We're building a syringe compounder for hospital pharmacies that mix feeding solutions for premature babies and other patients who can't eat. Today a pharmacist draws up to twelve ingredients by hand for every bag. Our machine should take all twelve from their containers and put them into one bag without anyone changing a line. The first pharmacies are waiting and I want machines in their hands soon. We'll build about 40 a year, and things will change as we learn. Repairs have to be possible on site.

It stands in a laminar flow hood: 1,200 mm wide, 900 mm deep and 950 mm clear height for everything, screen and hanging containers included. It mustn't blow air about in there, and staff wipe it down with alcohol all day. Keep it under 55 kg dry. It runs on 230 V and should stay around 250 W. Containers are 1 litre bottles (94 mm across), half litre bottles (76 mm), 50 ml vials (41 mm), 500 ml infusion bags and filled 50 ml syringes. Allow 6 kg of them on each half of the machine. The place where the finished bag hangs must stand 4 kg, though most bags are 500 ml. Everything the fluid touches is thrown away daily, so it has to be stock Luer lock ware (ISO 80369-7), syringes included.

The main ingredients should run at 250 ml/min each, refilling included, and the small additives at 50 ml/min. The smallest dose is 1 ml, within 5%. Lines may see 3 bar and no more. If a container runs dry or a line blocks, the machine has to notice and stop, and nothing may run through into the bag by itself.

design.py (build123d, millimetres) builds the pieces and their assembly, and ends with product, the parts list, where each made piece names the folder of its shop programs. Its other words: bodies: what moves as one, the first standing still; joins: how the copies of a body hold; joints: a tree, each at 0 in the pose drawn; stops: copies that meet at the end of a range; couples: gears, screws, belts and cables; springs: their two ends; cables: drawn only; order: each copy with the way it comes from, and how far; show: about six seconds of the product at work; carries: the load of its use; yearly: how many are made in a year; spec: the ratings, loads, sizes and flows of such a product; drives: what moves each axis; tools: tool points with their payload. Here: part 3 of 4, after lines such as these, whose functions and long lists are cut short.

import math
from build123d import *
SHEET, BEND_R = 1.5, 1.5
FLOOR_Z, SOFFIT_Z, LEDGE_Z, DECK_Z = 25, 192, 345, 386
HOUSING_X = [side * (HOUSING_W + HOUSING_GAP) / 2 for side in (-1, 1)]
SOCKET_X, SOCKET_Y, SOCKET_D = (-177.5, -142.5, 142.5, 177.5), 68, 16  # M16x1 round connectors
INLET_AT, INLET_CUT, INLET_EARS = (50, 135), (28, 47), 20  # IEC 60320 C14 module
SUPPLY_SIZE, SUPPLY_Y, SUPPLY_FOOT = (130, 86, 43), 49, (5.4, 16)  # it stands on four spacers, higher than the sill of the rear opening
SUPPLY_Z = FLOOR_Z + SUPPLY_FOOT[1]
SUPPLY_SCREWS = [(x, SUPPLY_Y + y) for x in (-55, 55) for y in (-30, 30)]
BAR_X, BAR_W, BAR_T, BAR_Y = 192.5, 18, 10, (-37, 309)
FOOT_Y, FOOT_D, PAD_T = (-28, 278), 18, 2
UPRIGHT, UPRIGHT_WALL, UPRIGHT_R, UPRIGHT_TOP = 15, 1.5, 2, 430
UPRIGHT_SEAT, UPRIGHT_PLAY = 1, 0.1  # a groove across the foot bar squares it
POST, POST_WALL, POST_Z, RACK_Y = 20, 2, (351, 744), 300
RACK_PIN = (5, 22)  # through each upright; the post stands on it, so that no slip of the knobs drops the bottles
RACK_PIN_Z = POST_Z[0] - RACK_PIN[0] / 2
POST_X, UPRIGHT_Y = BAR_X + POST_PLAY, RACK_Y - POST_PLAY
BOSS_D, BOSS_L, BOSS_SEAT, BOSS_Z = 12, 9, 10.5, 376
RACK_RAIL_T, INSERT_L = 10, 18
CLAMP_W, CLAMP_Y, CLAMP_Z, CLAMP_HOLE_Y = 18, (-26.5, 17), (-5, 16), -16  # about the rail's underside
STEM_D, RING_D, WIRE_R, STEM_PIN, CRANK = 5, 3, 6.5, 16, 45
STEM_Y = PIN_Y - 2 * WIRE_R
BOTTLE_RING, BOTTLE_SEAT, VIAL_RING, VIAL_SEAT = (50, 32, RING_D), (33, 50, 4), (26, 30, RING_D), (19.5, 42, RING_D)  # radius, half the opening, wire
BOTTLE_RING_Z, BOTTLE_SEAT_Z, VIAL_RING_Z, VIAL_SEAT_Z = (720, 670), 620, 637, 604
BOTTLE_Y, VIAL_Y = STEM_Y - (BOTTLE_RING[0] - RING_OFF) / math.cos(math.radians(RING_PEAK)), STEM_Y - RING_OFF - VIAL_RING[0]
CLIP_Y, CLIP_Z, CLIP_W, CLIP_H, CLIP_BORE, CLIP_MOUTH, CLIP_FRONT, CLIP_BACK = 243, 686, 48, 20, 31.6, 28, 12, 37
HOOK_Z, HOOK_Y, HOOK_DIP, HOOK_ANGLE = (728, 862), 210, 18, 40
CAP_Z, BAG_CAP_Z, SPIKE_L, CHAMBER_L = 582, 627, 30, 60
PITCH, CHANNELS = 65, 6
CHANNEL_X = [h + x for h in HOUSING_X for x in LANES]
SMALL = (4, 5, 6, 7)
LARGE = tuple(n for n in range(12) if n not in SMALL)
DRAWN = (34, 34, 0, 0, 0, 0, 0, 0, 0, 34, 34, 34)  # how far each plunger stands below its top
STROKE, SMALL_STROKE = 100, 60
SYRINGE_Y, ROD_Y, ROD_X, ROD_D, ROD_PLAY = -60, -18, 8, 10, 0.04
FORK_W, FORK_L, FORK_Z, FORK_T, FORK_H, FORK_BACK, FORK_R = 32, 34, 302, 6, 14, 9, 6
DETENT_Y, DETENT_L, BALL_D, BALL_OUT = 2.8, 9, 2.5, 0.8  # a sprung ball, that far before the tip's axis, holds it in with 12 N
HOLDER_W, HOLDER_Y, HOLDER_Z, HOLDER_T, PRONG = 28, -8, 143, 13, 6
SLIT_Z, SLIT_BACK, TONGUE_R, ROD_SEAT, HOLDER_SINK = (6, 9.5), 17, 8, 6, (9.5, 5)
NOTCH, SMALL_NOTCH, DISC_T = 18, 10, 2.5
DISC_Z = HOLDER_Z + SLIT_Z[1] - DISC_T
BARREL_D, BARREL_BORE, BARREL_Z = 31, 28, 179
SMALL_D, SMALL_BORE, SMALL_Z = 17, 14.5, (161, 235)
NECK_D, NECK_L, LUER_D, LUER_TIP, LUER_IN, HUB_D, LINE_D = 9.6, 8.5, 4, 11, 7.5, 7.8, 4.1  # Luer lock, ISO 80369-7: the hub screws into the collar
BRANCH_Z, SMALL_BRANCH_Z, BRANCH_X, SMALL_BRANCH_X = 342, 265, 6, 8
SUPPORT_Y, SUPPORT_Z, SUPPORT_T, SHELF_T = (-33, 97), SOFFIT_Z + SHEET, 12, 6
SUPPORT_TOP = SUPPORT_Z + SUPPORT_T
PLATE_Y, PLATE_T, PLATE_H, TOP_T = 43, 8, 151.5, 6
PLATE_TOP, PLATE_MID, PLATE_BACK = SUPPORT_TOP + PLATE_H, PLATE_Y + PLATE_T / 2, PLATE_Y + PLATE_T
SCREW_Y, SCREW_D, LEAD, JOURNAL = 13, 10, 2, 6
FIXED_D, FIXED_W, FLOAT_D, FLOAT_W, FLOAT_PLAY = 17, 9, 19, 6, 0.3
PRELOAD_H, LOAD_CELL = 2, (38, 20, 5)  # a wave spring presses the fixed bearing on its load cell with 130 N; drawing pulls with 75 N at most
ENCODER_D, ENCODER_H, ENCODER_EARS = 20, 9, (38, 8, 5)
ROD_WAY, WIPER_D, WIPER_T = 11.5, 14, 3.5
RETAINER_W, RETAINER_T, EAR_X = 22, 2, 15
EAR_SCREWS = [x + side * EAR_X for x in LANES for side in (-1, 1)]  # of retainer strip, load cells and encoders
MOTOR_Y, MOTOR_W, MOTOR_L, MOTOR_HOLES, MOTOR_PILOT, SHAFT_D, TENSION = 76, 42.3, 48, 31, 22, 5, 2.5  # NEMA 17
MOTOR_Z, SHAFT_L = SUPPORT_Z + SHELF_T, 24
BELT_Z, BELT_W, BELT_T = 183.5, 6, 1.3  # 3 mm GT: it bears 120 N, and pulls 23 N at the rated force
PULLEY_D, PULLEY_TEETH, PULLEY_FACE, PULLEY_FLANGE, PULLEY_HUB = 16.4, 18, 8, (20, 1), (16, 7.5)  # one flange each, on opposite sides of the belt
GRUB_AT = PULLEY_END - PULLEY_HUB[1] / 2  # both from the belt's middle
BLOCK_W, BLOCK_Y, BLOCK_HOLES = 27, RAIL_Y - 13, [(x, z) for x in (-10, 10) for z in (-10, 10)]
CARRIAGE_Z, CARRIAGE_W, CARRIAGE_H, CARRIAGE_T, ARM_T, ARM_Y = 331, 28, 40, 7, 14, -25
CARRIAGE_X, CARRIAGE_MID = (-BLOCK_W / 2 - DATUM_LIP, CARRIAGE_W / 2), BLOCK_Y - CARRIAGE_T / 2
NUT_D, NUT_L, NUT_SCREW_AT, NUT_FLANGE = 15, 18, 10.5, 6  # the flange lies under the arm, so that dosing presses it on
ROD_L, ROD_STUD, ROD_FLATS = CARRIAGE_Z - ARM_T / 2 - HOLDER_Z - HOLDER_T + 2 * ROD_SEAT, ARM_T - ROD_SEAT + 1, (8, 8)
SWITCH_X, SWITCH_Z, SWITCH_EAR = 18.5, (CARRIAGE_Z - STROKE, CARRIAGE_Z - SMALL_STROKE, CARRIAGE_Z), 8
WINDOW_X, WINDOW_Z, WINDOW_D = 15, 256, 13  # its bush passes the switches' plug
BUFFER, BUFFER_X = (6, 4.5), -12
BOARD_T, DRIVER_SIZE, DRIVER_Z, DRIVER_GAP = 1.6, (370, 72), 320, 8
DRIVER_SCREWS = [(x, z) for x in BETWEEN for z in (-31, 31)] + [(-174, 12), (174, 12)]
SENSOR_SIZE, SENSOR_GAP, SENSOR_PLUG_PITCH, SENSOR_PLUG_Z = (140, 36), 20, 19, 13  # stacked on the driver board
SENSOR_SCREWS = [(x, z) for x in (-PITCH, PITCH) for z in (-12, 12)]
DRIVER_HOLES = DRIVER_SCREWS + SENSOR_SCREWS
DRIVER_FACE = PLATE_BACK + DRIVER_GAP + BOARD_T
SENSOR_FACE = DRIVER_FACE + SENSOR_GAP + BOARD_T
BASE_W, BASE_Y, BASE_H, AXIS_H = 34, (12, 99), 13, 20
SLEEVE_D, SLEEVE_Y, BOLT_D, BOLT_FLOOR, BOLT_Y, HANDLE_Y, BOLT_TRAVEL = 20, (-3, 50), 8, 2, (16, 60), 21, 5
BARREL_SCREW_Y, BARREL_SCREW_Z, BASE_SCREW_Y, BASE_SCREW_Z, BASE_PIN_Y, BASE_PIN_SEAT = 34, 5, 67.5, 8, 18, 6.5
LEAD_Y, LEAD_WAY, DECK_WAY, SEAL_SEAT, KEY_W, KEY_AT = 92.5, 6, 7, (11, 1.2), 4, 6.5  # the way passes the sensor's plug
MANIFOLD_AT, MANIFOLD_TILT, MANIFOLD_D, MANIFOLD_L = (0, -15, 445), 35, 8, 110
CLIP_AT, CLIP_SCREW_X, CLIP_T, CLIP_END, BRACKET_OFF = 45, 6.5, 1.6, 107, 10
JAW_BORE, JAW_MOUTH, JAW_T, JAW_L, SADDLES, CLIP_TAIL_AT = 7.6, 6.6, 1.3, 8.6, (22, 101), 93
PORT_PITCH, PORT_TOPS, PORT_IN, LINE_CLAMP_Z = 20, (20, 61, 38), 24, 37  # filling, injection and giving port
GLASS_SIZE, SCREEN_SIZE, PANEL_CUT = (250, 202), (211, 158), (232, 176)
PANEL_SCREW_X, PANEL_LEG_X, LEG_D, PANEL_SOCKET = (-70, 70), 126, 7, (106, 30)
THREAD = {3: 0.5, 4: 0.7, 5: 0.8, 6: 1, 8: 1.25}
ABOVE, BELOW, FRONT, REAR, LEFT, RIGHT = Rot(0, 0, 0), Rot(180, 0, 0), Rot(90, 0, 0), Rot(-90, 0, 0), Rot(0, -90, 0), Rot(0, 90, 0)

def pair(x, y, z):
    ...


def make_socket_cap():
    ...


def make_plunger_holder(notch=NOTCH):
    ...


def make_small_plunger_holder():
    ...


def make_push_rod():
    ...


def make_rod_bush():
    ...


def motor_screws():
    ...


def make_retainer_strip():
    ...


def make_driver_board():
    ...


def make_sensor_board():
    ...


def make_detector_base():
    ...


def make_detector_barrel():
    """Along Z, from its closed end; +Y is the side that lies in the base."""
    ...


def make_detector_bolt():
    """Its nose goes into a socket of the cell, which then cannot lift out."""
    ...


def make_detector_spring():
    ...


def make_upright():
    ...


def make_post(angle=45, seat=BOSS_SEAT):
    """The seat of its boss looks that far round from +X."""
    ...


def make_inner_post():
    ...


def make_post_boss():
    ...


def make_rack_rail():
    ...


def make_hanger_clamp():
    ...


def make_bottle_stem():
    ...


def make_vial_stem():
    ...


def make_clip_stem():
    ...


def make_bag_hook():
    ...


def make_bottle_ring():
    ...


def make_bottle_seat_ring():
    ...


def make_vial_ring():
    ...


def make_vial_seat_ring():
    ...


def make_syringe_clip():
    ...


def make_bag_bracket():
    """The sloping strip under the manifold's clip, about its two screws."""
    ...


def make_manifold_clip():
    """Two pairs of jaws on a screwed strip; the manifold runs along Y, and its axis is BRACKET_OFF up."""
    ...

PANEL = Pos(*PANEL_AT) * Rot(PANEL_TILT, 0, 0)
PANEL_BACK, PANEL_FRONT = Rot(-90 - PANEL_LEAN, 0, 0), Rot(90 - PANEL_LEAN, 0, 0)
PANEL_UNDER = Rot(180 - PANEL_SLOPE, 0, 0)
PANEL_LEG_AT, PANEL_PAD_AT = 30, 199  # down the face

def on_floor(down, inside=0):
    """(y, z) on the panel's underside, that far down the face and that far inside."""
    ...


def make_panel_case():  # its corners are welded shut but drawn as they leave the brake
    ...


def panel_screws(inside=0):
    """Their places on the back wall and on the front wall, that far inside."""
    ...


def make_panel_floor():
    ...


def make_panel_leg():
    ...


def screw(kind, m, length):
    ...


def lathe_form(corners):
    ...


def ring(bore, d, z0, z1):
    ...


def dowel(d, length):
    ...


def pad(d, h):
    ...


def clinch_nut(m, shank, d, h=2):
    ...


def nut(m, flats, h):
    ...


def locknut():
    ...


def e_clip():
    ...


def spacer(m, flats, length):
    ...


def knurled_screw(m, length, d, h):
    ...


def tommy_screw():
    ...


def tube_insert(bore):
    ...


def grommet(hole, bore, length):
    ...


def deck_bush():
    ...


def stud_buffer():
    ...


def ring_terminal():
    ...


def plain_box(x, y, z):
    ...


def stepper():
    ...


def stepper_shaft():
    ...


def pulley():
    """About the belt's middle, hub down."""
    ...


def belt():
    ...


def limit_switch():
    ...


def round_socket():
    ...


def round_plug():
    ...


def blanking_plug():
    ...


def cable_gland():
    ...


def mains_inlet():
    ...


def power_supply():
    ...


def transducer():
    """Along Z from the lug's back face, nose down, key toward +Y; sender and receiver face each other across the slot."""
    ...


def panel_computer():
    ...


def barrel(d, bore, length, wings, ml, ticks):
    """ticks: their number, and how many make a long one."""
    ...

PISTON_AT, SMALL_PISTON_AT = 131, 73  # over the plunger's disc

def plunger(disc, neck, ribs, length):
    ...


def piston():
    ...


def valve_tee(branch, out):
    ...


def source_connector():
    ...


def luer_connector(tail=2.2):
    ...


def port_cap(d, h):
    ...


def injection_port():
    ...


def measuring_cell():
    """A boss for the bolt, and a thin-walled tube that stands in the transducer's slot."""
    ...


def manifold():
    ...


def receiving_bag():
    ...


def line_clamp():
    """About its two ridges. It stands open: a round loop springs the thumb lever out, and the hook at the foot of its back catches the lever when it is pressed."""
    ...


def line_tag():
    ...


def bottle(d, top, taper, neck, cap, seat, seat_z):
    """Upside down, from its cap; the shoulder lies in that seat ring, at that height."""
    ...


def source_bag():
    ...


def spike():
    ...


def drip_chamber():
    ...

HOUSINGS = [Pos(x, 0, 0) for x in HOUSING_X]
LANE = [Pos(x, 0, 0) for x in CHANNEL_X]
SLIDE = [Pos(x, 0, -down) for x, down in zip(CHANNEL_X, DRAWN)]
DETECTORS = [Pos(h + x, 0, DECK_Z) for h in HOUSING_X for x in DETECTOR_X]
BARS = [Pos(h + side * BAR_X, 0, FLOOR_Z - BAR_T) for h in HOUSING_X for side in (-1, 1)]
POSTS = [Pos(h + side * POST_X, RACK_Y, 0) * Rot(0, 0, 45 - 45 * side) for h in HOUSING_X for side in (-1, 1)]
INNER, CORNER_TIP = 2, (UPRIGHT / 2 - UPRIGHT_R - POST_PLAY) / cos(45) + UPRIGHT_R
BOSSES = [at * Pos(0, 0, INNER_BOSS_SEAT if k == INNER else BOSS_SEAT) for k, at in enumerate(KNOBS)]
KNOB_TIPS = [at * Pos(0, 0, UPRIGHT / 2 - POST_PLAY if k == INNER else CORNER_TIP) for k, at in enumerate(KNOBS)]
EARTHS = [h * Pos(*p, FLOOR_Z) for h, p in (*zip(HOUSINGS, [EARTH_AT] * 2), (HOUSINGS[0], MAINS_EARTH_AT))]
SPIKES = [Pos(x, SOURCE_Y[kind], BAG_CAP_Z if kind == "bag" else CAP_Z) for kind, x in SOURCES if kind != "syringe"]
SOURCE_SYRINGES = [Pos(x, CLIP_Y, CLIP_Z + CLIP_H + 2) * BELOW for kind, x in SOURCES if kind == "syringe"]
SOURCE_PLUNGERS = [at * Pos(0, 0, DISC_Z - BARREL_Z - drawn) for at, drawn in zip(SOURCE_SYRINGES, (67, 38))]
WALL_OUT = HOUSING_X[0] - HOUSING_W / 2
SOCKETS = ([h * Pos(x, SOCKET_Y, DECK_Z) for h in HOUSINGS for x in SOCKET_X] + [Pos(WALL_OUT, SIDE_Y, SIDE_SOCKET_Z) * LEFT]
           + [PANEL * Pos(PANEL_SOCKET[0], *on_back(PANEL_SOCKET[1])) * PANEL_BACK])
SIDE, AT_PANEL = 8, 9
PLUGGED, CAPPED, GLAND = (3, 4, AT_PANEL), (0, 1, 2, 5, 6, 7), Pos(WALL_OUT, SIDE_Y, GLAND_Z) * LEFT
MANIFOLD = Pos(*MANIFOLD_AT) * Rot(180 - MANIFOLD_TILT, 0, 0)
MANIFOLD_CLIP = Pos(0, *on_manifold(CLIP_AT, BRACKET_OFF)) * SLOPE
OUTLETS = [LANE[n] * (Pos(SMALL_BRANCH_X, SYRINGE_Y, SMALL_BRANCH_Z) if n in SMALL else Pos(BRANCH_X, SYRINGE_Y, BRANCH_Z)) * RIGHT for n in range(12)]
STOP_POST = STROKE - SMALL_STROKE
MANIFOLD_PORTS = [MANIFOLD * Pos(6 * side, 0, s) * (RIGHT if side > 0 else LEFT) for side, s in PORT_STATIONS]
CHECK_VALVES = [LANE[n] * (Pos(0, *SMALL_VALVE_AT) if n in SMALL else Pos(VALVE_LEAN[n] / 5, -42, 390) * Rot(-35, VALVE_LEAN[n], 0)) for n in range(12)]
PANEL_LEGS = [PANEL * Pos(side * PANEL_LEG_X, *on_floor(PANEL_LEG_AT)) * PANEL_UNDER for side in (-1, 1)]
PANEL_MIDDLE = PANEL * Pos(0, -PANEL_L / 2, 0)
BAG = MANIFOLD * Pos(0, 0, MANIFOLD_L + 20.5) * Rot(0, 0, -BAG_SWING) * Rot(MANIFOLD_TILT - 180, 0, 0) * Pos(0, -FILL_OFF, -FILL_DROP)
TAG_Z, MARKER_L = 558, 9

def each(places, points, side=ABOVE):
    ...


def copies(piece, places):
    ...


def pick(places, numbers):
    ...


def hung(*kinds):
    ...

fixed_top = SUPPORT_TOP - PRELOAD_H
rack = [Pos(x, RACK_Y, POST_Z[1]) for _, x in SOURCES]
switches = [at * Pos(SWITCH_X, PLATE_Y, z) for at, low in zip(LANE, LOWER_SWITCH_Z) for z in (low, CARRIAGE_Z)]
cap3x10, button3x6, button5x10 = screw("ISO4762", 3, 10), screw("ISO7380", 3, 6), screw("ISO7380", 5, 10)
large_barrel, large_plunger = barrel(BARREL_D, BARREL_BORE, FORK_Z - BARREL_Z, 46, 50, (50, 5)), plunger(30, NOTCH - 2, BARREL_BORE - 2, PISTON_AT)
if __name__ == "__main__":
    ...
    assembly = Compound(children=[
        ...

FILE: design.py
        *copies(ring(JOURNAL - 0.04, 14, 2 - ENCODER_H, -1), each(LANE, [(0, SCREW_Y, PLATE_TOP)])),  # Encoder hub
        *copies(screw("ISO10642", 3, 10), each(LANE, pair(EAR_X, SCREW_Y, PLATE_TOP + TOP_T))),  # Encoder screw
        *copies(ring(10.8, FLOAT_D, 0, FLOAT_W), each(LANE, [(0, SCREW_Y, PLATE_TOP)])),  # Floating bearing outer
        *copies(ring(JOURNAL, 10.2, 0, FLOAT_W), each(LANE, [(0, SCREW_Y, PLATE_TOP)])),  # Floating bearing inner
        *copies(e_clip(), each(LANE, [(0, SCREW_Y, PLATE_TOP + FLOAT_W + FLOAT_PLAY)])),  # Circlip
        *copies(make_retainer_strip(), each(HOUSINGS, [(0, SCREW_Y, SUPPORT_TOP)])),  # Retainer strip
        *copies(screw("ISO7380", 3, 8), each(HOUSINGS, [(x, SCREW_Y, SUPPORT_TOP + RETAINER_T) for x in EAR_SCREWS])),  # Retainer screw
        *copies(locknut(), each(LANE, [(0, SCREW_Y, fixed_top - FIXED_W)], BELOW * Rot(0, 0, 30))),  # Locknut
        *copies(pulley(), each(LANE, [(0, SCREW_Y, BELT_Z)], Rot(0, 0, 180))),  # Screw pulley
        *copies(screw("ISO4026", 3, 5), each(LANE, [(0, SCREW_Y - 7, BELT_Z - GRUB_AT)], FRONT)),  # Screw pulley grub
        *copies(stepper(), each(LANE, [(0, MOTOR_Y, MOTOR_Z)])),  # Stepper
        *copies(stepper_shaft(), each(LANE, [(0, MOTOR_Y, MOTOR_Z)])),  # Stepper rotor
        *copies(cap3x10, each(LANE, [(x, MOTOR_Y + y, SUPPORT_Z) for x, y in motor_screws()], BELOW)),  # Motor screw
        *copies(pulley(), each(LANE, [(0, MOTOR_Y, BELT_Z)], Rot(0, 180, 0))),  # Motor pulley
        *copies(screw("ISO4026", 3, 5), each(LANE, [(0, MOTOR_Y + 7, BELT_Z + GRUB_AT)], REAR)),  # Motor pulley grub
        *copies(belt(), each(LANE, [(0, (SCREW_Y + MOTOR_Y) / 2, BELT_Z)])),  # Belt
        *copies(limit_switch(), switches),  # Limit switch
        *copies(screw("ISO7380", 3, 8), each(switches, [(0, -3, SWITCH_EAR)], FRONT)),  # Switch screw
        *copies(grommet(WINDOW_D, 11.2, PLATE_T), each(LANE, [(WINDOW_X, PLATE_BACK, WINDOW_Z)], REAR)),  # Lead grommet
        *copies(spacer(3, 5.5, STOP_POST), each(pick(LANE, SMALL), [(BUFFER_X, CARRIAGE_MID, SUPPORT_TOP)])),  # Stop post
        *copies(stud_buffer(), [at * Pos(BUFFER_X, CARRIAGE_MID, SUPPORT_TOP + STOP_POST * (n in SMALL)) for n, at in enumerate(LANE)]),  # Lower buffer
        *copies(pad(*BUFFER), each(LANE, [(BUFFER_X, CARRIAGE_MID, PLATE_TOP)])),  # Upper buffer
        *copies(make_rod_bush(), each(LANE, pair(ROD_X, ROD_Y, SUPPORT_Z + WIPER_T))),  # Rod bush
        *copies(lathe_form([(ROD_D / 2 - 0.3, 0), (WIPER_D / 2 + 0.1, 0), (WIPER_D / 2 + 0.1, WIPER_T), (ROD_WAY / 2, WIPER_T), (ROD_D / 2 - 0.3, 1)]), each(LANE, pair(ROD_X, ROD_Y, SUPPORT_Z))),  # Wiper
        *copies(make_push_rod(), each(SLIDE, pair(ROD_X, ROD_Y, HOLDER_Z + HOLDER_T - ROD_SEAT))),  # Push rod
        *copies(make_plunger_holder(), each(pick(SLIDE, LARGE), [(0, SYRINGE_Y, HOLDER_Z)])),  # Plunger holder
        *copies(make_small_plunger_holder(), each(pick(SLIDE, SMALL), [(0, SYRINGE_Y, HOLDER_Z)])),  # Small plunger holder
        *copies(screw("ISO4762", 5, 12), each(SLIDE, pair(ROD_X, ROD_Y, HOLDER_Z + HOLDER_SINK[1]), BELOW)),  # Holder screw
        *copies(knurled_screw(6, 8, 12, 5), each(SLIDE, [(0, SYRINGE_Y, DISC_Z - 8)], BELOW)),  # Thumb screw

        *copies(spacer(3, 5.5, DRIVER_GAP), each(HOUSINGS, [(x, PLATE_BACK, DRIVER_Z + z) for x, z in DRIVER_HOLES], REAR)),  # Board spacer
        *copies(make_driver_board(), each(HOUSINGS, [(0, PLATE_BACK + DRIVER_GAP, DRIVER_Z)], REAR)),  # Driver board
        *copies(button3x6, each(HOUSINGS, [(x, DRIVER_FACE, DRIVER_Z + z) for x, z in DRIVER_SCREWS], REAR)),  # Driver board screw
        *copies(spacer(3, 5.5, SENSOR_GAP), each(HOUSINGS, [(x, DRIVER_FACE, DRIVER_Z + z) for x, z in SENSOR_SCREWS], REAR)),  # Stack spacer
        *copies(make_sensor_board(), each(HOUSINGS, [(0, DRIVER_FACE + SENSOR_GAP, DRIVER_Z)], REAR)),  # Sensor board
        *copies(button3x6, each(HOUSINGS, [(x, SENSOR_FACE, DRIVER_Z + z) for x, z in SENSOR_SCREWS], REAR)),  # Sensor board screw
        *copies(ring(3.2, SUPPLY_FOOT[0], 0, SUPPLY_FOOT[1]), each(HOUSINGS[:1], [(*p, FLOOR_Z) for p in SUPPLY_SCREWS])),  # Supply spacer
        HOUSINGS[0] * Pos(0, SUPPLY_Y, SUPPLY_Z) * power_supply(),  # Power supply-1
        *copies(screw("ISO7380", 3, 20), each(HOUSINGS[:1], [(*p, FLOOR_Z) for p in SUPPLY_SCREWS], BELOW)),  # Supply screw
        Pos(WALL_OUT + SHEET, *INLET_AT) * mains_inlet(),  # Mains inlet-1
        *copies(button3x6, [Pos(WALL_OUT, INLET_AT[0] + side * INLET_EARS, INLET_AT[1]) * LEFT for side in (-1, 1)]),  # Inlet screw
        *copies(lathe_form([(0, 0), (2, 0), (2, 9.5), (1.5, 10), (0, 10)]), EARTHS),  # Earth stud
        *copies(ring_terminal(), each(EARTHS, [(0, 0, SHEET)])),  # Earth lug
        *copies(ring(4.3, 8, 0, 0.5), each(EARTHS, [(0, 0, SHEET + 0.8)])),  # Earth washer
        *copies(nut(4, 7, 3.2), each(EARTHS, [(0, 0, SHEET + 1.3)], Rot(0, 0, 30))),  # Earth nut
        *copies(round_socket(), SOCKETS),  # Socket
        *copies(nut(SOCKET_D, 19, 3), each(SOCKETS, [(0, 0, -SHEET - 3)])),  # Socket nut
        *copies(make_socket_cap(), each(pick(SOCKETS, CAPPED), [(0, 0, 2)])),  # Socket cap
        *copies(round_plug(), each(pick(SOCKETS, PLUGGED), [(0, 0, 2)])),  # Plug
        SOCKETS[SIDE] * Pos(0, 0, 2) * blanking_plug(),  # Blanking plug-1
        GLAND * cable_gland(),  # Cable gland-1
        GLAND * Pos(0, 0, -SHEET - 3) * nut(SOCKET_D, 19, 3),  # Gland nut-1
        *copies(make_detector_base(), DETECTORS),  # Detector base
        *copies(dowel(3, 8), each(DETECTORS, [(0, BASE_PIN_Y, -2)])),  # Base pin
        *copies(clinch_nut(4, 5.4, 7.9), each(DETECTORS, [(0, BASE_SCREW_Y, -SHEET)], BELOW)),  # Deck nut
        *copies(deck_bush(), each(DETECTORS, [(0, LEAD_Y, 0)])),  # Deck grommet
        *copies(make_detector_barrel(), each(DETECTORS, [(0, SLEEVE_Y[0], AXIS_H)], REAR)),  # Detector barrel
        *copies(make_detector_spring(), each(DETECTORS, [(0, BOLT_FLOOR, AXIS_H)], REAR)),  # Detector spring
        *copies(make_detector_bolt(), each(DETECTORS, [(0, BOLT_Y[0], AXIS_H)], REAR)),  # Detector bolt
        *copies(dowel(3, 24), each(DETECTORS, [(-3, HANDLE_Y, AXIS_H)], RIGHT)),  # Bolt handle
        *copies(transducer(), each(DETECTORS, [(0, BASE_Y[1], AXIS_H)], REAR)),  # Transducer
        *copies(screw("ISO4762", 4, 10), each(DETECTORS, [(0, BARREL_SCREW_Y, BARREL_SCREW_Z)], BELOW)),  # Barrel screw
        *copies(screw("ISO4762", 4, 12), each(DETECTORS, [(0, BASE_SCREW_Y, BASE_SCREW_Z)])),  # Base screw
        *copies(make_upright(), each(BARS, [(0, UPRIGHT_Y, BAR_T - UPRIGHT_SEAT)])),  # Upright
        *copies(screw("ISO10642", 6, 20), each(BARS, [(0, UPRIGHT_Y, 0)], BELOW)),  # Upright screw
        *copies(tube_insert(UPRIGHT - 2 * UPRIGHT_WALL), each(BARS, [(0, UPRIGHT_Y, BAR_T - UPRIGHT_SEAT)], BELOW)),  # Upright plug
        *copies(dowel(*RACK_PIN), each(BARS, [(-RACK_PIN[1] / 2, UPRIGHT_Y, RACK_PIN_Z - FLOOR_Z + BAR_T)], RIGHT)),  # Rack pin
        *copies(make_post(), each(pick(POSTS, (0, 1, 3)), [(0, 0, POST_Z[0])])),  # Post
        POSTS[INNER] * Pos(0, 0, POST_Z[0]) * make_inner_post(),  # Inner post-1
        *copies(make_post_boss(), BOSSES),  # Post boss
        *copies(knurled_screw(6, 12, BOSS_D, 9), each(KNOB_TIPS, [(0, 0, 12)])),  # Post knob
        *copies(tube_insert(POST - 2 * POST_WALL), each(POSTS, [(0, 0, POST_Z[1])])),  # Tube insert
        *copies(make_rack_rail(), each(HOUSINGS, [(0, RACK_Y, POST_Z[1])])),  # Rack rail
        *copies(screw("ISO10642", 6, 20), each(POSTS, [(0, 0, POST_Z[1] + RACK_RAIL_T)])),  # Rack screw
        *copies(make_hanger_clamp(), rack),  # Hanger clamp
        *copies(tommy_screw(), each(rack, [(0, POST / 2 + 12, RACK_RAIL_T / 2)], REAR)),  # Tommy screw
        *copies(screw("ISO4026", 3, 6), each(rack, [(-STEM_D / 2 - 6, CLAMP_HOLE_Y, RACK_RAIL_T / 2)], LEFT)),  # Stem grub
        *copies(make_bag_hook(), hung("bag")),  # Bag hook
        *copies(make_bottle_stem(), hung("litre", "half")),  # Bottle stem
        *copies(make_bottle_ring(), each(hung("litre", "half"), [(0, BOTTLE_Y, z) for z in BOTTLE_RING_Z])),  # Bottle ring
        *copies(make_bottle_seat_ring(), each(hung("litre", "half"), [(0, BOTTLE_Y, BOTTLE_SEAT_Z)])),  # Bottle seat ring
        *copies(make_vial_stem(), hung("vial_a", "vial_b")),  # Vial stem
        *copies(make_vial_ring(), each(hung("vial_a", "vial_b"), [(0, VIAL_Y, VIAL_RING_Z)])),  # Vial ring
        *copies(make_vial_seat_ring(), each(hung("vial_a", "vial_b"), [(0, VIAL_Y, VIAL_SEAT_Z)])),  # Vial seat ring
        *copies(make_clip_stem(), hung("syringe")),  # Clip stem
        *copies(make_syringe_clip(), each(hung("syringe"), [(0, CLIP_Y, CLIP_Z)])),  # Syringe clip
        *copies(screw("ISO4026", 3, 6), each(hung("syringe"), [(0, STEM_Y + STEM_D / 2 + 6, CLIP_Z + CLIP_H / 2)], REAR)),  # Clip grub
        MANIFOLD_CLIP * make_bag_bracket(),  # Bag bracket-1
        MANIFOLD_CLIP * make_manifold_clip(),  # Manifold clip-1
        *copies(screw("ISO7380", 3, 12), each([MANIFOLD_CLIP], pair(CLIP_SCREW_X, 0, CLIP_T))),  # Bracket screw
        MANIFOLD_CLIP * Pos(0, CLIP_AT - CLIP_TAIL_AT, CLIP_T) * screw("ISO7380", 3, 5),  # Clip screw-1
        PANEL * make_panel_case(),  # Panel case-1
        PANEL * make_panel_floor(),  # Panel floor-1
        *copies(clinch_nut(3, 4.2, 6.3, 1.5), each([PANEL], panel_screws(2 * SHEET)[0], PANEL_BACK * BELOW)),  # Panel back nut
        *copies(clinch_nut(3, 4.2, 6.3, 1.5), each([PANEL], panel_screws(2 * SHEET)[1], PANEL_FRONT * BELOW)),  # Panel front nut
        *copies(button3x6, each([PANEL], panel_screws()[0], PANEL_BACK)),  # Panel back screw
        *copies(button3x6, each([PANEL], panel_screws()[1], PANEL_FRONT)),  # Panel front screw
        *copies(clinch_nut(4, 5.4, 7.9), each(PANEL_LEGS, [(0, 0, -SHEET)], BELOW)),  # Leg nut
        *copies(make_panel_leg(), PANEL_LEGS),  # Panel leg
        *copies(pad(12, 6), each([PANEL], pair(PANEL_LEG_X, *on_floor(PANEL_PAD_AT)), PANEL_UNDER * BELOW)),  # Panel pad
        PANEL_MIDDLE * panel_computer(),  # Panel computer-1
        PANEL_MIDDLE * plain_box(*SCREEN_SIZE, (1, 2)),  # Screen-1
        *copies(large_barrel, each(pick(LANE, LARGE), [(0, SYRINGE_Y, BARREL_Z)])),  # Barrel
        *copies(large_plunger, each(pick(SLIDE, LARGE), [(0, SYRINGE_Y, DISC_Z)])),  # Plunger
        *copies(piston(), each(pick(SLIDE, LARGE), [(0, SYRINGE_Y, DISC_Z + PISTON_AT)])),  # Piston
        *copies(valve_tee(BRANCH_Z - FORK_Z, BRANCH_X), each(pick(LANE, LARGE), [(0, SYRINGE_Y, FORK_Z)])),  # Valve tee
        *copies(barrel(SMALL_D, SMALL_BORE, SMALL_Z[1] - SMALL_Z[0], 28, 10, (20, 2)), each(pick(LANE, SMALL), [(0, SYRINGE_Y, SMALL_Z[0])])),  # Small barrel
        *copies(plunger(20, SMALL_NOTCH - 1, SMALL_BORE - 1.5, SMALL_PISTON_AT), each(pick(SLIDE, SMALL), [(0, SYRINGE_Y, DISC_Z)])),  # Small plunger
        *copies(valve_tee(SMALL_BRANCH_Z - SMALL_Z[1], SMALL_BRANCH_X), each(pick(LANE, SMALL), [(0, SYRINGE_Y, SMALL_Z[1])])),  # Short valve tee
        *copies(luer_connector(3), CHECK_VALVES),  # Inlet valve
        *copies(ring(LINE_D, 7.5, -MARKER_L, -2), CHECK_VALVES),  # Line marker
        *copies(luer_connector(), OUTLETS),  # Outlet valve
        *copies(measuring_cell(), each(DETECTORS, [(0, 0, AXIS_H)])),  # Measuring cell
        MANIFOLD * manifold(),  # Manifold-1
        *copies(luer_connector(), [*MANIFOLD_PORTS, MANIFOLD * Pos(0, 0, MANIFOLD_L)]),  # Luer connector
        MANIFOLD * Pos(0, 0, 5) * BELOW * port_cap(11, 11),  # Port cap-1
        BAG * Pos(PORT_PITCH, 0, PORT_TOPS[1]) * injection_port(),  # Injection port-1
        BAG * Pos(2 * PORT_PITCH, 0, PORT_TOPS[2]) * port_cap(9, 8),  # Bag cap-1
        BAG * receiving_bag(),  # Receiving bag-1
        BAG * Pos(0, 0, LINE_CLAMP_Z) * line_clamp(),  # Line clamp-1
        *copies(source_bag(), each(hung("bag"), [(0, HOOK_Y, BAG_CAP_Z)])),  # Source bag
        *copies(bottle(94, 814, 5, 23, 30, BOTTLE_SEAT, BOTTLE_SEAT_Z), each(hung("litre"), [(0, BOTTLE_Y, CAP_Z)])),  # Litre bottle
        *copies(bottle(76, 761, 5, 23, 30, BOTTLE_SEAT, BOTTLE_SEAT_Z), each(hung("half"), [(0, BOTTLE_Y, CAP_Z)])),  # Half litre bottle
        *copies(bottle(41, 671, 0.2, 20, 27, VIAL_SEAT, VIAL_SEAT_Z), each(hung("vial_a", "vial_b"), [(0, VIAL_Y, CAP_Z)])),  # Vial
        *copies(spike(), SPIKES),  # Spike
        *copies(drip_chamber(), each(SPIKES, [(0, 0, -SPIKE_L)])),  # Drip chamber
        *copies(large_barrel, SOURCE_SYRINGES),  # Source barrel
        *copies(large_plunger, SOURCE_PLUNGERS),  # Source plunger
        *copies(piston(), each(SOURCE_PLUNGERS, [(0, 0, PISTON_AT)])),  # Source piston
        *copies(source_connector(), each(SOURCE_SYRINGES, [(0, 0, FORK_Z - BARREL_Z)])),  # Source connector
        *copies(line_tag(), each(hung("syringe"), [(0, CLIP_Y, TAG_Z)])),  # Line tag
    ])


# ---------------------------------------------------------------- the product
def made(name, material, finish, **more):
    return name, dict(folder=name.lower().replace(" ", "_"), material=material, finish=finish, **more)


def bought(names, what, finish=None, material=None, grams=None, **more):
    more.update({k: v for k, v in dict(finish=finish, material=material, grams=grams).items() if v})
    return [(name, dict(bought=what, **more)) for name in names.split(", ")]


def thread(male, d, start, end, pitch=None):
    return {"male": male, "d": d, "pitch": pitch or THREAD[d], "from": list(start), "to": list(end)}


def along_z(male, d, z0, z1, pitch=None, at=(0, 0)):
    return thread(male, d, (*at, z0), (*at, z1), pitch)


STEEL, TURNED, ALU = "stainless steel 304", "stainless steel 303", "aluminium 6061-T6"
BRUSHED, BRIGHT, ANODISED = "#6e6f74 brushed stainless steel", "stainless steel", "aluminium"
MOTOR = "stepper motor NEMA 17, 48 long, 1.8 deg, 0.5 N m, 1.2 A"
SCREW_SET = "lead screw Tr10x2, stainless, PTFE-coated and greased, ends machined, with preloaded polymer nut in a tapped brass flange"
ENCODER = "hollow-shaft encoder 5 V, 500 lines, push-on hub for 6 mm, with lead"
DETENT = "spring plunger M4x9, stainless, ball 2.5, travel 0.8, 12 to 22 N"
CATCH = "press-in spring plunger 3x4, stainless, smooth body, ball 2, travel 0.5, 2 to 4 N"
MIXING_BAG = "EVA mixing bag 500 ml with filling line and pinch clamp, empty"
GUIDE = "profile rail guide MGN12H, stainless, 150 long"
FIXED_BEARING = "double-row angular contact ball bearing 30/6-2RS, 6x17x9"
SYRINGE, SMALL_SYRINGE, DISPLAY = "syringe 50 ml, Luer lock", "syringe 10 ml, Luer lock", "panel computer with 10.4 in touch screen, open frame, 24 V 15 W"
FINE = dict(d=SOCKET_D, pitch=1)

pieces = dict([
    *[made(name, STEEL, BRUSHED) for name in ("Hood", "Apron", "Supply apron", "Connector wall", "Inner wall", "Outer wall", "Rear frame", "Rear cover", "Tie plate", "Rear strap", "Barrel fork", "Retainer strip",
                                              "Upright", "Post", "Inner post", "Rack rail", "Panel case")],
    *[made(name, STEEL, BRIGHT) for name in ("Bag hook", "Bottle stem", "Bottle ring", "Bottle seat ring", "Vial stem", "Vial ring", "Vial seat ring", "Clip stem", "Bag bracket", "Post boss", "Detector spring")],
    *[made(name, TURNED, BRIGHT) for name in ("Plunger holder", "Small plunger holder", "Socket cap", "Detector bolt", "Panel leg")],
    *[made(name, ALU, ANODISED) for name in ("Centre block", "Holder bar", "Chassis post", "Support plate", "Rail plate", "Gusset", "Top plate", "Detector base", "Detector barrel", "Syringe clip")],
    *[made(name, TURNED, BRUSHED) for name in ("Flange rest", "Syringe extension")],
    made("Hanger clamp", ALU, "dark grey anodised aluminium"),
    made("Foot bar", STEEL, BRUSHED, threads=[along_z(False, 8, 0, BAR_T, at=(0, y)) for y in FOOT_Y]),
    made("Foot", TURNED, BRUSHED, threads=[along_z(True, 8, 2, BAR_T - 0.2)]),
    made("Carriage", ALU, ANODISED, threads=[along_z(False, 6, ROD_SEAT - ARM_T / 2, ARM_T / 2, at=(side * ROD_X, ROD_Y)) for side in (-1, 1)]),
    made("Push rod", TURNED, BRIGHT, threads=[along_z(True, 6, ROD_L + 2, ROD_L + ROD_STUD)]),
    made("Panel floor", "aluminium 5052-H32", ANODISED),
    made("Rod bush", "acetal (POM)", "white plastic"),
    made("Cover gasket", "foam", "grey foam"),
    made("Manifold clip", "PA12", "white plastic", flexible=True),
    made("Driver board", "FR4", "green"),
    made("Sensor board", "FR4", "green"),
    *bought("Rail screw, Load cell screw, Motor screw", "ISO4762 M3x10"),
    *bought("Nut screw", "ISO4762 M3x30"),
    *bought("Carriage screw", "ISO4762 M3x40"),
    *bought("Barrel screw", "ISO4762 M4x10"),
    *bought("Holder screw", "ISO4762 M5x12"),
    *bought("Gusset screw", "ISO4762 M4x16"),
    *bought("Rail plate screw", "ISO4762 M4x20"),
    *bought("Post head screw", "ISO4762 M5x16"),
    *bought("Clip screw", "ISO7380 M3x5"),
    *bought("Driver board screw, Sensor board screw, Inlet screw, Panel back screw, Panel front screw", "ISO7380 M3x6"),
    *bought("Retainer screw, Switch screw", "ISO7380 M3x8"),
    *bought("Bracket screw", "ISO7380 M3x12"),
    *bought("Supply screw", "ISO7380 M3x20"),
    *bought("Rest screw", "ISO7380 M3x25"),
    *bought("Cover screw", "self-sealing button head screw M3x6, O-ring under the head", BRIGHT, STEEL, threads=[along_z(True, 3, 0, -6)]),
    *bought("Base screw", "self-sealing socket cap screw M4x12, O-ring under the head", BRIGHT, STEEL, threads=[along_z(True, 4, 0, -12)]),
    *bought("Strap screw", "ISO7380 M4x6"),
    *bought("Soffit screw", "ISO7380 M4x10"),
    *bought("Fork screw", "ISO7380 M4x14"),
    *bought("Tie screw", "ISO7380 M5x10"),
    *bought("Post foot screw", "ISO7380 M5x25"),
    *bought("Encoder screw", "ISO10642 M3x10"),
    *bought("Top plate screw", "ISO10642 M4x14"),
    *bought("Gusset toe screw", "ISO10642 M4x20"),
    *bought("Foot bar screw", "ISO10642 M5x16"),
    *bought("Upright screw, Rack screw", "ISO10642 M6x20"),
    *bought("Screw pulley grub, Motor pulley grub", "ISO4026 M3x5"),
    *bought("Stem grub, Clip grub", "ISO4026 M3x6"),
    *bought("Base pin", "ISO2338 3x8"),
    *bought("Lower dowel, Upper dowel, Chassis pin", "ISO2338 3x12"),
    *bought("Centre pin", "ISO2338 5x26"),
    *bought("Flag pin", "ISO2338 3x14"),
    *bought("Bolt handle", "hardened stainless dowel pin 3 m6 x 24", BRIGHT, "stainless steel 420"),
    *bought("Rack pin", "hardened stainless dowel pin 5 m6 x 22", BRIGHT, "stainless steel 420"),
    *bought("Circlip", "DIN6799 5"),
    *bought("Locknut", "ISO7040 M6"),
    *bought("Earth nut", "ISO4032 M4"),
    *bought("Earth stud", "STUD M4x10"),
    # Clinch parts in the stainless shells are the hardened kind that is sold for such sheet.
    *bought("Floor nut", "CLINCH M5", BRIGHT, "stainless steel 420"),
    *bought("Deck nut", "CLINCH M4", BRIGHT, "stainless steel 420"),
    *bought("Leg nut", "CLINCH M4"),
    *bought("Panel back nut, Panel front nut", "CLINCH M3"),
    *bought("Supply spacer", "self-clinching spacer, plain bore 3.2, 16 long", BRIGHT, "stainless steel 420"),
    *bought("Floor spacer", "self-clinching spacer, plain bore 5.1, 14 long", BRIGHT, "stainless steel 420"),
    *bought("Foot pad", "FOOT 16x2"),
    *bought("Panel pad", "FOOT 12x6"),
    *bought("Upper buffer", "FOOT 6x4.5"),
    *bought("Lower buffer", "rubber buffer 6x4.5 with steel stud M3", "black rubber", "rubber NR", 0.5, threads=[along_z(True, 3, 0, -5)]),
    *bought("Floating bearing outer, Floating bearing inner", "BEARING 626"),
    *bought("Fixed bearing outer", FIXED_BEARING, "steel", "steel", 7),
    *bought("Fixed bearing inner", FIXED_BEARING, "steel", "steel", 3),
    *bought("Wave spring", "nested wave spring for a 17 bore, 3 high when free, 130 N at 2", BRIGHT, "stainless spring steel 301", 1),
    *bought("Load cell", "through-hole load cell 500 N, flanged, 5 V, amplified output, with lead", ANODISED, "aluminium 7075-T6", 8),
    *bought("Encoder", ENCODER, "black plastic", "PA6-GF30", 8, threads=[along_z(False, 3, 0, -ENCODER_EARS[2], at=(side * EAR_X, 0)) for side in (-1, 1)]),
    *bought("Encoder hub", ENCODER, ANODISED, ALU, 2),
    *bought("Detent", DETENT, BRIGHT, TURNED, 0.6, threads=[along_z(True, 4, 0, -DETENT_L)]),
    *bought("Detent ball", DETENT, BRIGHT, "stainless steel 420"),
    *bought("Tee catch", CATCH, BRIGHT, TURNED, 0.2),
    *bought("Tee catch ball", CATCH, BRIGHT, "stainless steel 420"),
    *bought("Stepper", MOTOR, "black paint", "steel", 310, threads=[along_z(False, 3, 0, 5, at=p) for p in motor_screws()]),
    *bought("Stepper rotor", MOTOR, "steel", "steel", 70),
    *bought("Lead screw", SCREW_SET, BRIGHT, STEEL, 85, threads=[along_z(True, JOURNAL, 0.5 - FIXED_W - PRELOAD_H, BELT_Z + PULLEY_FACE / 2 - SUPPORT_TOP)]),
    *bought("Lead nut", SCREW_SET, "brass", "brass C360", 18, threads=[along_z(False, 3, 0, -NUT_FLANGE, at=(side * NUT_SCREW_AT, 0)) for side in (-1, 1)]),
    *bought("Guide rail", GUIDE, BRIGHT, "stainless steel 420", 98),
    *bought("Guide block", GUIDE, BRIGHT, "stainless steel 420", 54, threads=[thread(False, 3, (x, -13, z), (x, -9.4, z)) for x, z in BLOCK_HOLES]),
    *bought("Screw pulley, Motor pulley", "timing pulley 3 mm GT, 18 teeth, one flange, bore 5", ANODISED, ALU, 8, threads=[thread(False, 3, (0, PULLEY_HUB[0] / 2, -GRUB_AT), (0, SHAFT_D / 2, -GRUB_AT))]),
    *bought("Belt", "timing belt 3 mm GT, 180 long, 6 wide", "black rubber", "rubber CR", 3),
    *bought("Wiper", "rod wiper seal 10x14x3.5", "black rubber", "rubber NBR", 0.4),
    *bought("Limit switch", "slotted optical switch 5 V, with lead", "black plastic", "PC", 3),
    *bought("Transducer", "ultrasonic air-in-line sensor 5 V, slotted head, dry-coupled, logic output, lead with JST SH plug", BRIGHT, STEEL, 22),
    *bought("Power supply", "medical power supply, enclosed, 100-240 V to 24 V 250 W", ANODISED, "aluminium 5052-H32", 560, threads=[along_z(False, 3, 0, 5, at=(x, y - SUPPLY_Y)) for x, y in SUPPLY_SCREWS]),
    *bought("Mains inlet", "sealed mains inlet IEC 60320 C14 with sealed switch, two fuses T4A and filter, 250 V, IP54 with panel seal", "black plastic", "PA6-GF30 V0", 75, threads=[thread(False, 3, (0, side * INLET_EARS, 0), (5, side * INLET_EARS, 0)) for side in (-1, 1)]),
    *bought("Lead grommet", "cable bush for a 13 mm hole", "black plastic", "PA6", 0.4),
    *bought("Deck grommet", "flanged silicone cable bush for a 7 mm hole", "black rubber", "silicone", 0.1),
    *bought("Earth washer", "toothed lock washer DIN 6797 A4.3", BRIGHT, STEEL, 0.2),
    *bought("Earth lug", "ring terminal M4", "tin", "copper", 1),
    *bought("Socket", "round panel socket M16x1, 7 poles, 5 A a pole, keyed, IP67 with panel seal", BRIGHT, "brass C360", 16, threads=[along_z(True, z0=2, z1=13, **FINE), along_z(True, z0=0, z1=-9, **FINE)]),
    *bought("Socket nut", "panel nut M16x1", BRIGHT, "brass C360", 3, threads=[along_z(False, z0=0, z1=3, **FINE)]),
    *bought("Plug", "round cable plug M16x1, 7 poles, 5 A a pole, keyed, IP67", BRIGHT, "brass C360", 45, threads=[along_z(False, z0=0, z1=11.5, **FINE)]),
    *bought("Blanking plug", "round blanking plug M16x1, IP67", BRIGHT, "brass C360", 45, threads=[along_z(False, z0=0, z1=11.5, **FINE)]),
    *bought("Cable gland", "hygienic cable gland M16x1.5 for cables of 5 to 7, IP68 with panel seal", BRIGHT, TURNED, 35, threads=[along_z(True, SOCKET_D, 0, -8, 1.5)]),
    *bought("Gland nut", "gland lock nut M16x1.5", BRIGHT, TURNED, 3, threads=[along_z(False, SOCKET_D, 0, 3, 1.5)]),
    *bought("Cover spacer", "hexagon spacer M3x25, male and female", BRIGHT, STEEL, threads=[along_z(True, 3, 0, -6), along_z(False, 3, 25, 19)]),
    *bought("Board spacer", "hexagon spacer M3x8, male and female", "nickel", "brass C360", threads=[along_z(True, 3, 0, -6), along_z(False, 3, DRIVER_GAP, 2)]),
    *bought("Stop post", "hexagon spacer M3x40, male and female", BRIGHT, STEEL, threads=[along_z(True, 3, 0, -6), along_z(False, 3, STOP_POST, STOP_POST - 6)]),
    *bought("Stack spacer", "hexagon spacer M3x20, male and female", "nickel", "brass C360", threads=[along_z(True, 3, 0, -6), along_z(False, 3, SENSOR_GAP, SENSOR_GAP - 6)]),
    *bought("Thumb screw", "knurled thumb screw M6x8, flat tip", BRIGHT, TURNED, threads=[along_z(True, 6, 0, -8)]),
    *bought("Post knob", "knurled thumb screw M6x12", BRIGHT, TURNED, threads=[along_z(True, 6, 0, -12)]),
    *bought("Tommy screw", "tommy screw M5x12", BRUSHED, TURNED, threads=[along_z(True, 5, 0, -12)]),
    *bought("Tube insert", "weld-in insert M6 for square tube 20x20x2", BRIGHT, STEEL, threads=[along_z(False, 6, 0, -INSERT_L)]),
    *bought("Upright plug", "weld-in insert M6 for square tube 15x15x1.5", BRIGHT, STEEL, threads=[along_z(False, 6, 0, -INSERT_L)]),
    *bought("Channel label", "self-adhesive label 32x10", "white plastic", "PET", 0.2),
    *bought("Panel computer", DISPLAY, "#e4e4e6 plastic", "glass", 1050),
    *bought("Screen", DISPLAY, "#3ba7dd plastic", "glass", 80),
    *bought("Barrel, Source barrel", SYRINGE, "clear", "PP", 17),
    *bought("Plunger, Source plunger", SYRINGE, "white plastic", "PP", 11),
    *bought("Piston", "syringe piston 50 ml", "black rubber", "rubber", 6),
    *bought("Source piston", "syringe piston 50 ml", "#d8d8e0 rubber", "rubber", 6),
    *bought("Small barrel", SMALL_SYRINGE, "clear", "PP", 4),
    *bought("Small plunger", SMALL_SYRINGE, "white plastic", "PP", 3),
    *bought("Valve tee", "Luer lock tee", "clear", "PC", 2),
    *bought("Short valve tee", "Luer lock tee, short", "clear", "PC", 1.5),
    *bought("Source connector", "female Luer lock connector", "clear", "PC", 1),
    *bought("Line marker", "marker sleeve for 4 mm line", "white plastic", "PP", 0.2),
    *bought("Inlet valve", "Luer check valve", "#2b2fb8 plastic", "PC", 1),
    *bought("Outlet valve", "Luer anti-siphon check valve, opens at 300 mbar", "#2b2fb8 plastic", "PC", 1),
    *bought("Luer connector", "Luer lock connector", "#2b2fb8 plastic", "PC", 1),
    *bought("Port cap", "Luer cap", "#2b2fb8 plastic", "PP", 0.6),
    *bought("Bag cap", "Luer cap, short", "#2b2fb8 plastic", "PP", 0.4),
    *bought("Injection port", "injection port with septum", "#e4e4e6 plastic", "PC", 2),
    *bought("Measuring cell", "soft in-line measuring cell of the tube set, 85 Shore A", "clear", "TPU", 2),
    *bought("Manifold", "Luer manifold, 12 ports", "clear", "PC", 8),
    *bought("Receiving bag", MIXING_BAG, "clear", "TPE", 25),
    *bought("Line clamp", MIXING_BAG, "white plastic", "PP", 2),
    *bought("Line tag", "line marker tag", "white plastic", "PP", 0.5),
    *bought("Source bag", "infusion container 500 ml with hanger, empty", "clear", "LDPE", 28),
    *bought("Litre bottle", "infusion bottle 1000 ml, empty", "clear", "glass", 400),
    *bought("Half litre bottle", "infusion bottle 500 ml, empty", "clear", "glass", 240),
    *bought("Vial", "injection vial 50 ml, empty", "clear", "glass", 50),
    *bought("Spike", "vented spike ISO 8536-4", "white plastic", "ABS", 3),
    *bought("Drip chamber", "drip chamber ISO 8536-4", "clear", "PVC", 4),
])


def own(names, n, per=1):
    """The copies of these pieces that belong to channel or housing n, which has so many of each."""
    return [f"{name}-{n * per + k + 1}" for name in names.split(", ") for k in range(per)]


def every(names, count):
    return own(names, 0, count)


def sized(n, large, small):
    """Channel n's copy of a piece that comes in two sizes."""
    return f"{small}-{SMALL.index(n) + 1}" if n in SMALL else f"{large}-{LARGE.index(n) + 1}"


def joined(first, second, how):
    """Each of the first with its share of the second."""
    return [[a, second[k * len(second) // len(first)], how] for k, a in enumerate(first)]


def put(names, way=None, travel=None, **more):
    return {"put": names, **({"from": list(way), "travel": travel} if way else {}), **more}


def facing(at):
    return tuple(round(v, 5) for v in Plane(at).z_dir)


def spot(at, z=0):
    return tuple((at * Pos(0, 0, z)).position)


UP, DOWN, FORE, AFT, WEST, EAST = (0, 0, 1), (0, 0, -1), (0, -1, 0), (0, 1, 0), (-1, 0, 0), (1, 0, 0)
APRONS, WALLS = ["Supply apron-1", "Apron-1"], [["Connector wall-1", "Inner wall-1"], ["Inner wall-2", "Outer wall-1"]]
POST_NAMES = ["Post-1", "Post-2", "Inner post-1", "Post-3"]
HOLDERS = [sized(n, "Plunger holder", "Small plunger holder") for n in range(12)]
BARRELS = [sized(n, "Barrel", "Small barrel") for n in range(12)]
PLUNGERS = [sized(n, "Plunger", "Small plunger") for n in range(12)]
TEES = [sized(n, "Valve tee", "Short valve tee") for n in range(12)]
PISTONS = {n: own("Piston", k) for k, n in enumerate(LARGE)}
STEMS = ["Bag hook-1", *own("Bottle stem", 0, 2), *own("Vial stem", 0, 2), *every("Clip stem", 2), *own("Vial stem", 1, 2), *own("Bottle stem", 1, 2), "Bag hook-2"]
BOTTLES = ["Litre bottle-1", "Half litre bottle-1", "Half litre bottle-2", "Litre bottle-2"]
SPIKED = ["Source bag-1", *BOTTLES[:2], *every("Vial", 4), *BOTTLES[2:], "Source bag-2"]

bodies, joints, couples, drives = {"frame": every("Hood", 2)}, [], [], []

for n, (x, down) in enumerate(zip(CHANNEL_X, DRAWN)):
    slide, spindle, rotor = (f"{what} {n + 1}" for what in ("plunger", "screw", "rotor"))
    bodies[slide] = [*own("Carriage, Guide block, Flag pin, Lead nut, Thumb screw", n), *own("Carriage screw", n, 4), *own("Nut screw, Push rod, Holder screw", n, 2), HOLDERS[n], PLUNGERS[n], *PISTONS.get(n, [])]
    bodies[spindle] = own("Lead screw, Fixed bearing inner, Floating bearing inner, Encoder hub, Circlip, Locknut, Screw pulley, Screw pulley grub", n)
    bodies[rotor] = own("Stepper rotor, Motor pulley, Motor pulley grub", n)
    joints += [dict(name=slide, type="slide", on="frame", moves=slide, at=[x, BLOCK_Y, CARRIAGE_Z - down], axis=UP, range=[down - (SMALL_STROKE if n in SMALL else STROKE), down]),
               dict(name=spindle, type="hinge", on="frame", moves=spindle, at=[x, SCREW_Y, SUPPORT_TOP], axis=UP),
               dict(name=rotor, type="hinge", on="frame", moves=rotor, at=[x, MOTOR_Y, MOTOR_Z], axis=UP)]
    couples += [dict(follows=spindle, drive=slide, ratio=-360 / LEAD, between=own("Lead screw, Lead nut", n), unit=True),
                dict(follows=rotor, drive=spindle, between=own("Motor pulley, Screw pulley", n), belt=f"Belt-{n + 1}")]
    # The motor gives 0.3 N m at 450 rpm; through the belt (95%) and the coated screw (40%, self-locking) that is 360 N. 3 bar with piston, wipers, bushes and weight ask 230 N.
    # The load cell stops a blocked channel at 184 N with a 50 ml syringe and 49 N with a 10 ml one: 3 bar on the piston, even if nothing rubs.
    # The encoder counts the screw itself, behind the belt. At 3 bar the holder gives 0.25 mm at the top of the stroke, where the bushes prop the rods, and 0.4 at its foot.
    # The controller takes that off the count by force and position, from a table measured on each channel. After a draw it counts from where the force rises, past the play of barrel and nut.
    drives.append(dict(joint=slide, by=own("Stepper, Stepper rotor", n), rated=250, peak=360, speed=12 if n in SMALL else 15, brake=False))

# Each rack slides on its two uprights, from the pins through them until it lifts off; two knobs clamp it.
RACKS, RACK_RANGE, stops = ("left rack", "right rack"), [0, UPRIGHT_TOP - POST_Z[0]], []
for h, name in enumerate(RACKS):
    bodies[name] = [*POST_NAMES[2 * h:2 * h + 2], *own("Rack rail, Bag hook, Clip stem, Syringe clip, Clip grub, Source bag, Litre bottle, Half litre bottle, Source barrel, Source plunger, Source piston, Source connector, Line tag", h),
                    *own("Post boss, Post knob, Tube insert, Rack screw, Bottle stem, Bottle seat ring, Vial stem, Vial ring, Vial seat ring, Vial", h, 2),
                    *own("Bottle ring", h, 4), *own("Spike, Drip chamber", h, 5), *own("Hanger clamp, Tommy screw, Stem grub", h, CHANNELS)]
    joints.append(dict(name=name, type="slide", on="frame", moves=name, at=[HOUSING_X[h], RACK_Y, BOSS_Z], axis=UP, range=RACK_RANGE, comes_out=True, holds_by=own("Post knob, Upright", 3 * h)))
    stops.append(dict(joint=name, at=RACK_RANGE[0], between=[POST_NAMES[3 * h], *own("Rack pin", 3 * h)]))

# A finger draws each detector's bolt back; its spring holds its nose in the measuring cell, and the cell in the transducer's slot.
for n, at in enumerate(DETECTORS):
    name = f"bolt {n + 1}"
    bodies[name] = own("Detector bolt, Bolt handle", n)
    joints.append(dict(name=name, type="slide", on="frame", moves=name, at=spot(at * Pos(0, HANDLE_Y, AXIS_H)), axis=AFT, range=[-BOLT_TRAVEL, 0]))
    stops += [dict(joint=name, at=-BOLT_TRAVEL, between=own("Bolt handle, Detector barrel", n)), dict(joint=name, at=0, between=own("Detector bolt, Measuring cell", n))]

joins = [
    # Shells, inserts, bosses and baskets are TIG-welded and dressed; the seams are not drawn
    *[[a, b, "weld"] for h in (0, 1) for a in (f"Hood-{h + 1}", APRONS[h]) for b in (*WALLS[h], f"Rear frame-{h + 1}")],
    *[[wall, f"Rear frame-{h + 1}", "weld"] for h in (0, 1) for wall in WALLS[h]],
    *joined(APRONS, every("Hood", 2), "weld"),
    *joined(every("Upright plug", 4), every("Upright", 4), "weld"),
    *joined(every("Post boss", 4), POST_NAMES, "weld"),
    *joined(every("Tube insert", 4), POST_NAMES, "weld"),
    *joined(every("Bottle ring", 8), every("Bottle stem", 4), "weld"),
    *joined(every("Bottle seat ring", 4), every("Bottle stem", 4), "weld"),
    *[j for name in ("Vial ring", "Vial seat ring") for j in joined(every(name, 4), every("Vial stem", 4), "weld")],
    # Self-clinching nuts, spacers and studs are drawn at the size of their holes, without the undercut that the sheet flows into
    *joined(every("Floor nut", 8), APRONS, "press"),
    *joined(every("Floor spacer", 4), APRONS, "press"),
    *joined(every("Supply spacer", 4), APRONS[:1], "press"),
    *joined(every("Deck nut", 12), every("Hood", 2), "press"),
    *joined(every("Earth stud", 3), [*APRONS, APRONS[0]], "press"),
    *joined(every("Leg nut, Panel back nut, Panel front nut", 2), ["Panel floor-1"], "press"),
    *joined(every("Lower dowel", 4), every("Support plate", 2), "press"),
    *joined(every("Upper dowel", 4), every("Top plate", 2), "press"),
    *joined(every("Chassis pin", 4), every("Support plate", 2), "press"),
    *joined(every("Centre pin", 2), ["Centre block-1"], "press"),
    *joined(every("Rack pin", 4), every("Upright", 4), "press"),
    *joined(every("Base pin", 12), every("Detector base", 12), "press"),
    *joined(every("Encoder hub", 12), every("Lead screw", 12), "press"),
    *joined(every("Wiper", 24), every("Support plate", 2), "press"),
    *joined(every("Rod bush", 24), every("Support plate", 2), "press"),
    *joined(every("Tee catch", 4), every("Syringe extension", 4), "press"),
    *joined(every("Flag pin", 12), every("Carriage", 12), "press"),
    *joined(every("Bolt handle", 12), every("Detector bolt", 12), "press"),
    *joined(every("Circlip", 12), every("Lead screw", 12), "snap"),
    # The cable bushes snap in behind small barbs, which are not drawn
    *joined(every("Lead grommet", 12), every("Rail plate", 2), "press"),
    *joined(every("Deck grommet", 12), every("Hood", 2), "press"),
    # Self-adhesive parts, potted transducers, and bearings set in retaining compound. Grubs, detents, rod studs and the screws of the drives get thread locker. The joint round the panel's floor is filled with silicone.
    *joined(every("Floating bearing outer", 12), every("Top plate", 2), "glue"),
    *joined(every("Upper buffer", 12), every("Top plate", 2), "glue"),
    *joined(every("Foot pad", 8), every("Foot", 8), "glue"),
    *joined(every("Channel label", 12), every("Hood", 2), "glue"),
    *joined(every("Cover gasket", 2), every("Rear frame", 2), "glue"),
    *joined(every("Panel pad", 2), ["Panel floor-1"], "glue"),
    ["Panel computer-1", "Panel case-1", "glue"], ["Screen-1", "Panel computer-1", "glue"],  # foam tape under the glass; the screen is bonded as sold
    *joined(every("Transducer", 12), every("Detector base", 12), "glue"),
    # The single-use set and the containers are fitted by the user and changed daily; they are listed as parts of the machine
    ["Manifold-1", "Manifold clip-1", "clamp"],
    *joined([sized(n, "Barrel", "Syringe extension") for n in range(12)], every("Detent ball", 12), "snap"),
    *joined(pick(TEES, SMALL), every("Tee catch ball", 4), "snap"),
    *joined(TEES, BARRELS, "press"),
    *joined(every("Source connector", 2), every("Source barrel", 2), "press"),
    *joined(every("Outlet valve", 12), TEES, "press"),
    *joined(every("Piston", 8), every("Plunger", 8), "press"),
    *joined(every("Source piston", 2), every("Source plunger", 2), "press"),
    *joined([*every("Luer connector", 13), "Port cap-1"], ["Manifold-1"], "press"),
    *joined(["Luer connector-13", "Injection port-1", "Bag cap-1"], ["Receiving bag-1"], "press"),
    *joined(every("Spike", 10), SPIKED, "press"),
    *joined(every("Drip chamber", 10), every("Spike", 10), "press"),
    *joined(BOTTLES, every("Bottle seat ring", 4), "rests"),
    *joined(every("Vial", 4), every("Vial seat ring", 4), "rests"),
    *joined(every("Source barrel", 2), every("Syringe clip", 2), "rests"),
    *joined(every("Source bag", 2), every("Bag hook", 2), "linked"),
]


def group(name, steps):
    return {"group": name, "steps": steps}


def out_back(dx, dz):
    """A way off a seat inside the shell and out through its rear opening."""
    return [move for move in ([0, 0, dz], [dx, 0, 0], [0, 150, 0]) if any(move)]


def carriage_steps(n):
    return group(f"carriage {n}", [put(own("Carriage", n)), put(own("Flag pin", n), EAST, 10), put(own("Guide block", n), AFT, 3), put(own("Carriage screw", n, 4), FORE, 42)])


def chassis_steps(h):
    lanes, numbers = (lambda names, per=1: own(names, h, CHANNELS * per)), range(h * CHANNELS, (h + 1) * CHANNELS)
    return [
        group(f"top {h}", [put(own("Top plate", h)), put(own("Upper dowel", h, 2), DOWN, 10), put(lanes("Upper buffer"), DOWN, 5)]),
        put(own("Support plate", h)), put(own("Lower dowel", h, 2), UP, 10), put(own("Chassis pin", h, 2), DOWN, 12), put(lanes("Rod bush", 2), DOWN, 12), put(lanes("Wiper", 2), DOWN, 6),
        put(lanes("Load cell"), DOWN, 3), put(lanes("Load cell screw", 2), DOWN, 12),
        put(lanes("Fixed bearing outer, Fixed bearing inner"), UP, 14), put(lanes("Wave spring"), UP, 4), put(own("Retainer strip", h), UP, 5), put(lanes("Retainer screw", 2), UP, 10),
        put(own("Rail plate", h), UP, 8), put(own("Rail plate screw", h, 4), DOWN, 22),
        put(own("Gusset", h, 2), UP, 5), put(own("Gusset screw", h, 4), AFT, 18), put(own("Gusset toe screw", h, 2), DOWN, 22),
        put(lanes("Guide rail"), FORE, 3), put(lanes("Rail screw", 6), FORE, 16), put(own("Stop post", h, 2), UP, 8), put(lanes("Lower buffer"), UP, 7),
        put(lanes("Lead grommet"), AFT, 10), put(lanes("Limit switch", 2), FORE, 4), put(lanes("Switch screw", 2), FORE, 10),
        put(lanes("Lead screw, Lead nut"), UP, 40), put(lanes("Locknut"), DOWN, 25),
        *[carriage_steps(n) for n in numbers], put([f"@carriage {n}" for n in numbers], UP, 95), put(lanes("Nut screw", 2), UP, 34), put(lanes("Encoder, Encoder hub"), UP, 20),
        put([f"@top {h}"], UP, 12), put(own("Top plate screw", h, 4), UP, 18), put(lanes("Encoder screw", 2), UP, 12),
        put(lanes("Floating bearing outer, Floating bearing inner"), UP, 10), put(lanes("Circlip"), WEST, 10),
        put(lanes("Stepper, Stepper rotor"), AFT, 50), put(lanes("Motor screw", 4), DOWN, 12), put(lanes("Motor pulley"), DOWN, 24), put(lanes("Motor pulley grub"), AFT, 8),
        # The belt slides over the open end of the motor's pulley, the screw's pulley into the belt; the motor is then drawn back in its slots.
        put(lanes("Belt"), DOWN, 18), put(lanes("Screw pulley"), DOWN, 18), put(lanes("Screw pulley grub"), FORE, 8),
        put(own("Chassis post", h, 2), DOWN, 5), put(own("Post head screw", h, 2), UP, 18),
        put(own("Board spacer", h, len(DRIVER_HOLES)), AFT, 8), put(own("Driver board", h), AFT, 5), put(own("Driver board screw", h, len(DRIVER_SCREWS)), AFT, 8),
        put(own("Stack spacer", h, 4), AFT, 8), put(own("Sensor board", h), AFT, 5), put(own("Sensor board screw", h, 4), AFT, 8),
    ]


def detector_steps(n):
    return [group(f"bolt {n}", [put(own("Detector barrel", n)), put(own("Detector spring", n), AFT, 50), put(own("Detector bolt", n), AFT, 36), put(own("Bolt handle", n), EAST, 15)]),
            group(f"detector {n}", [put(own("Detector base", n)), put(own("Transducer", n), AFT, 30), put([f"@bolt {n}"], UP, 15), put(own("Barrel screw", n), DOWN, 16), put(own("Base pin", n), DOWN, 8)])]
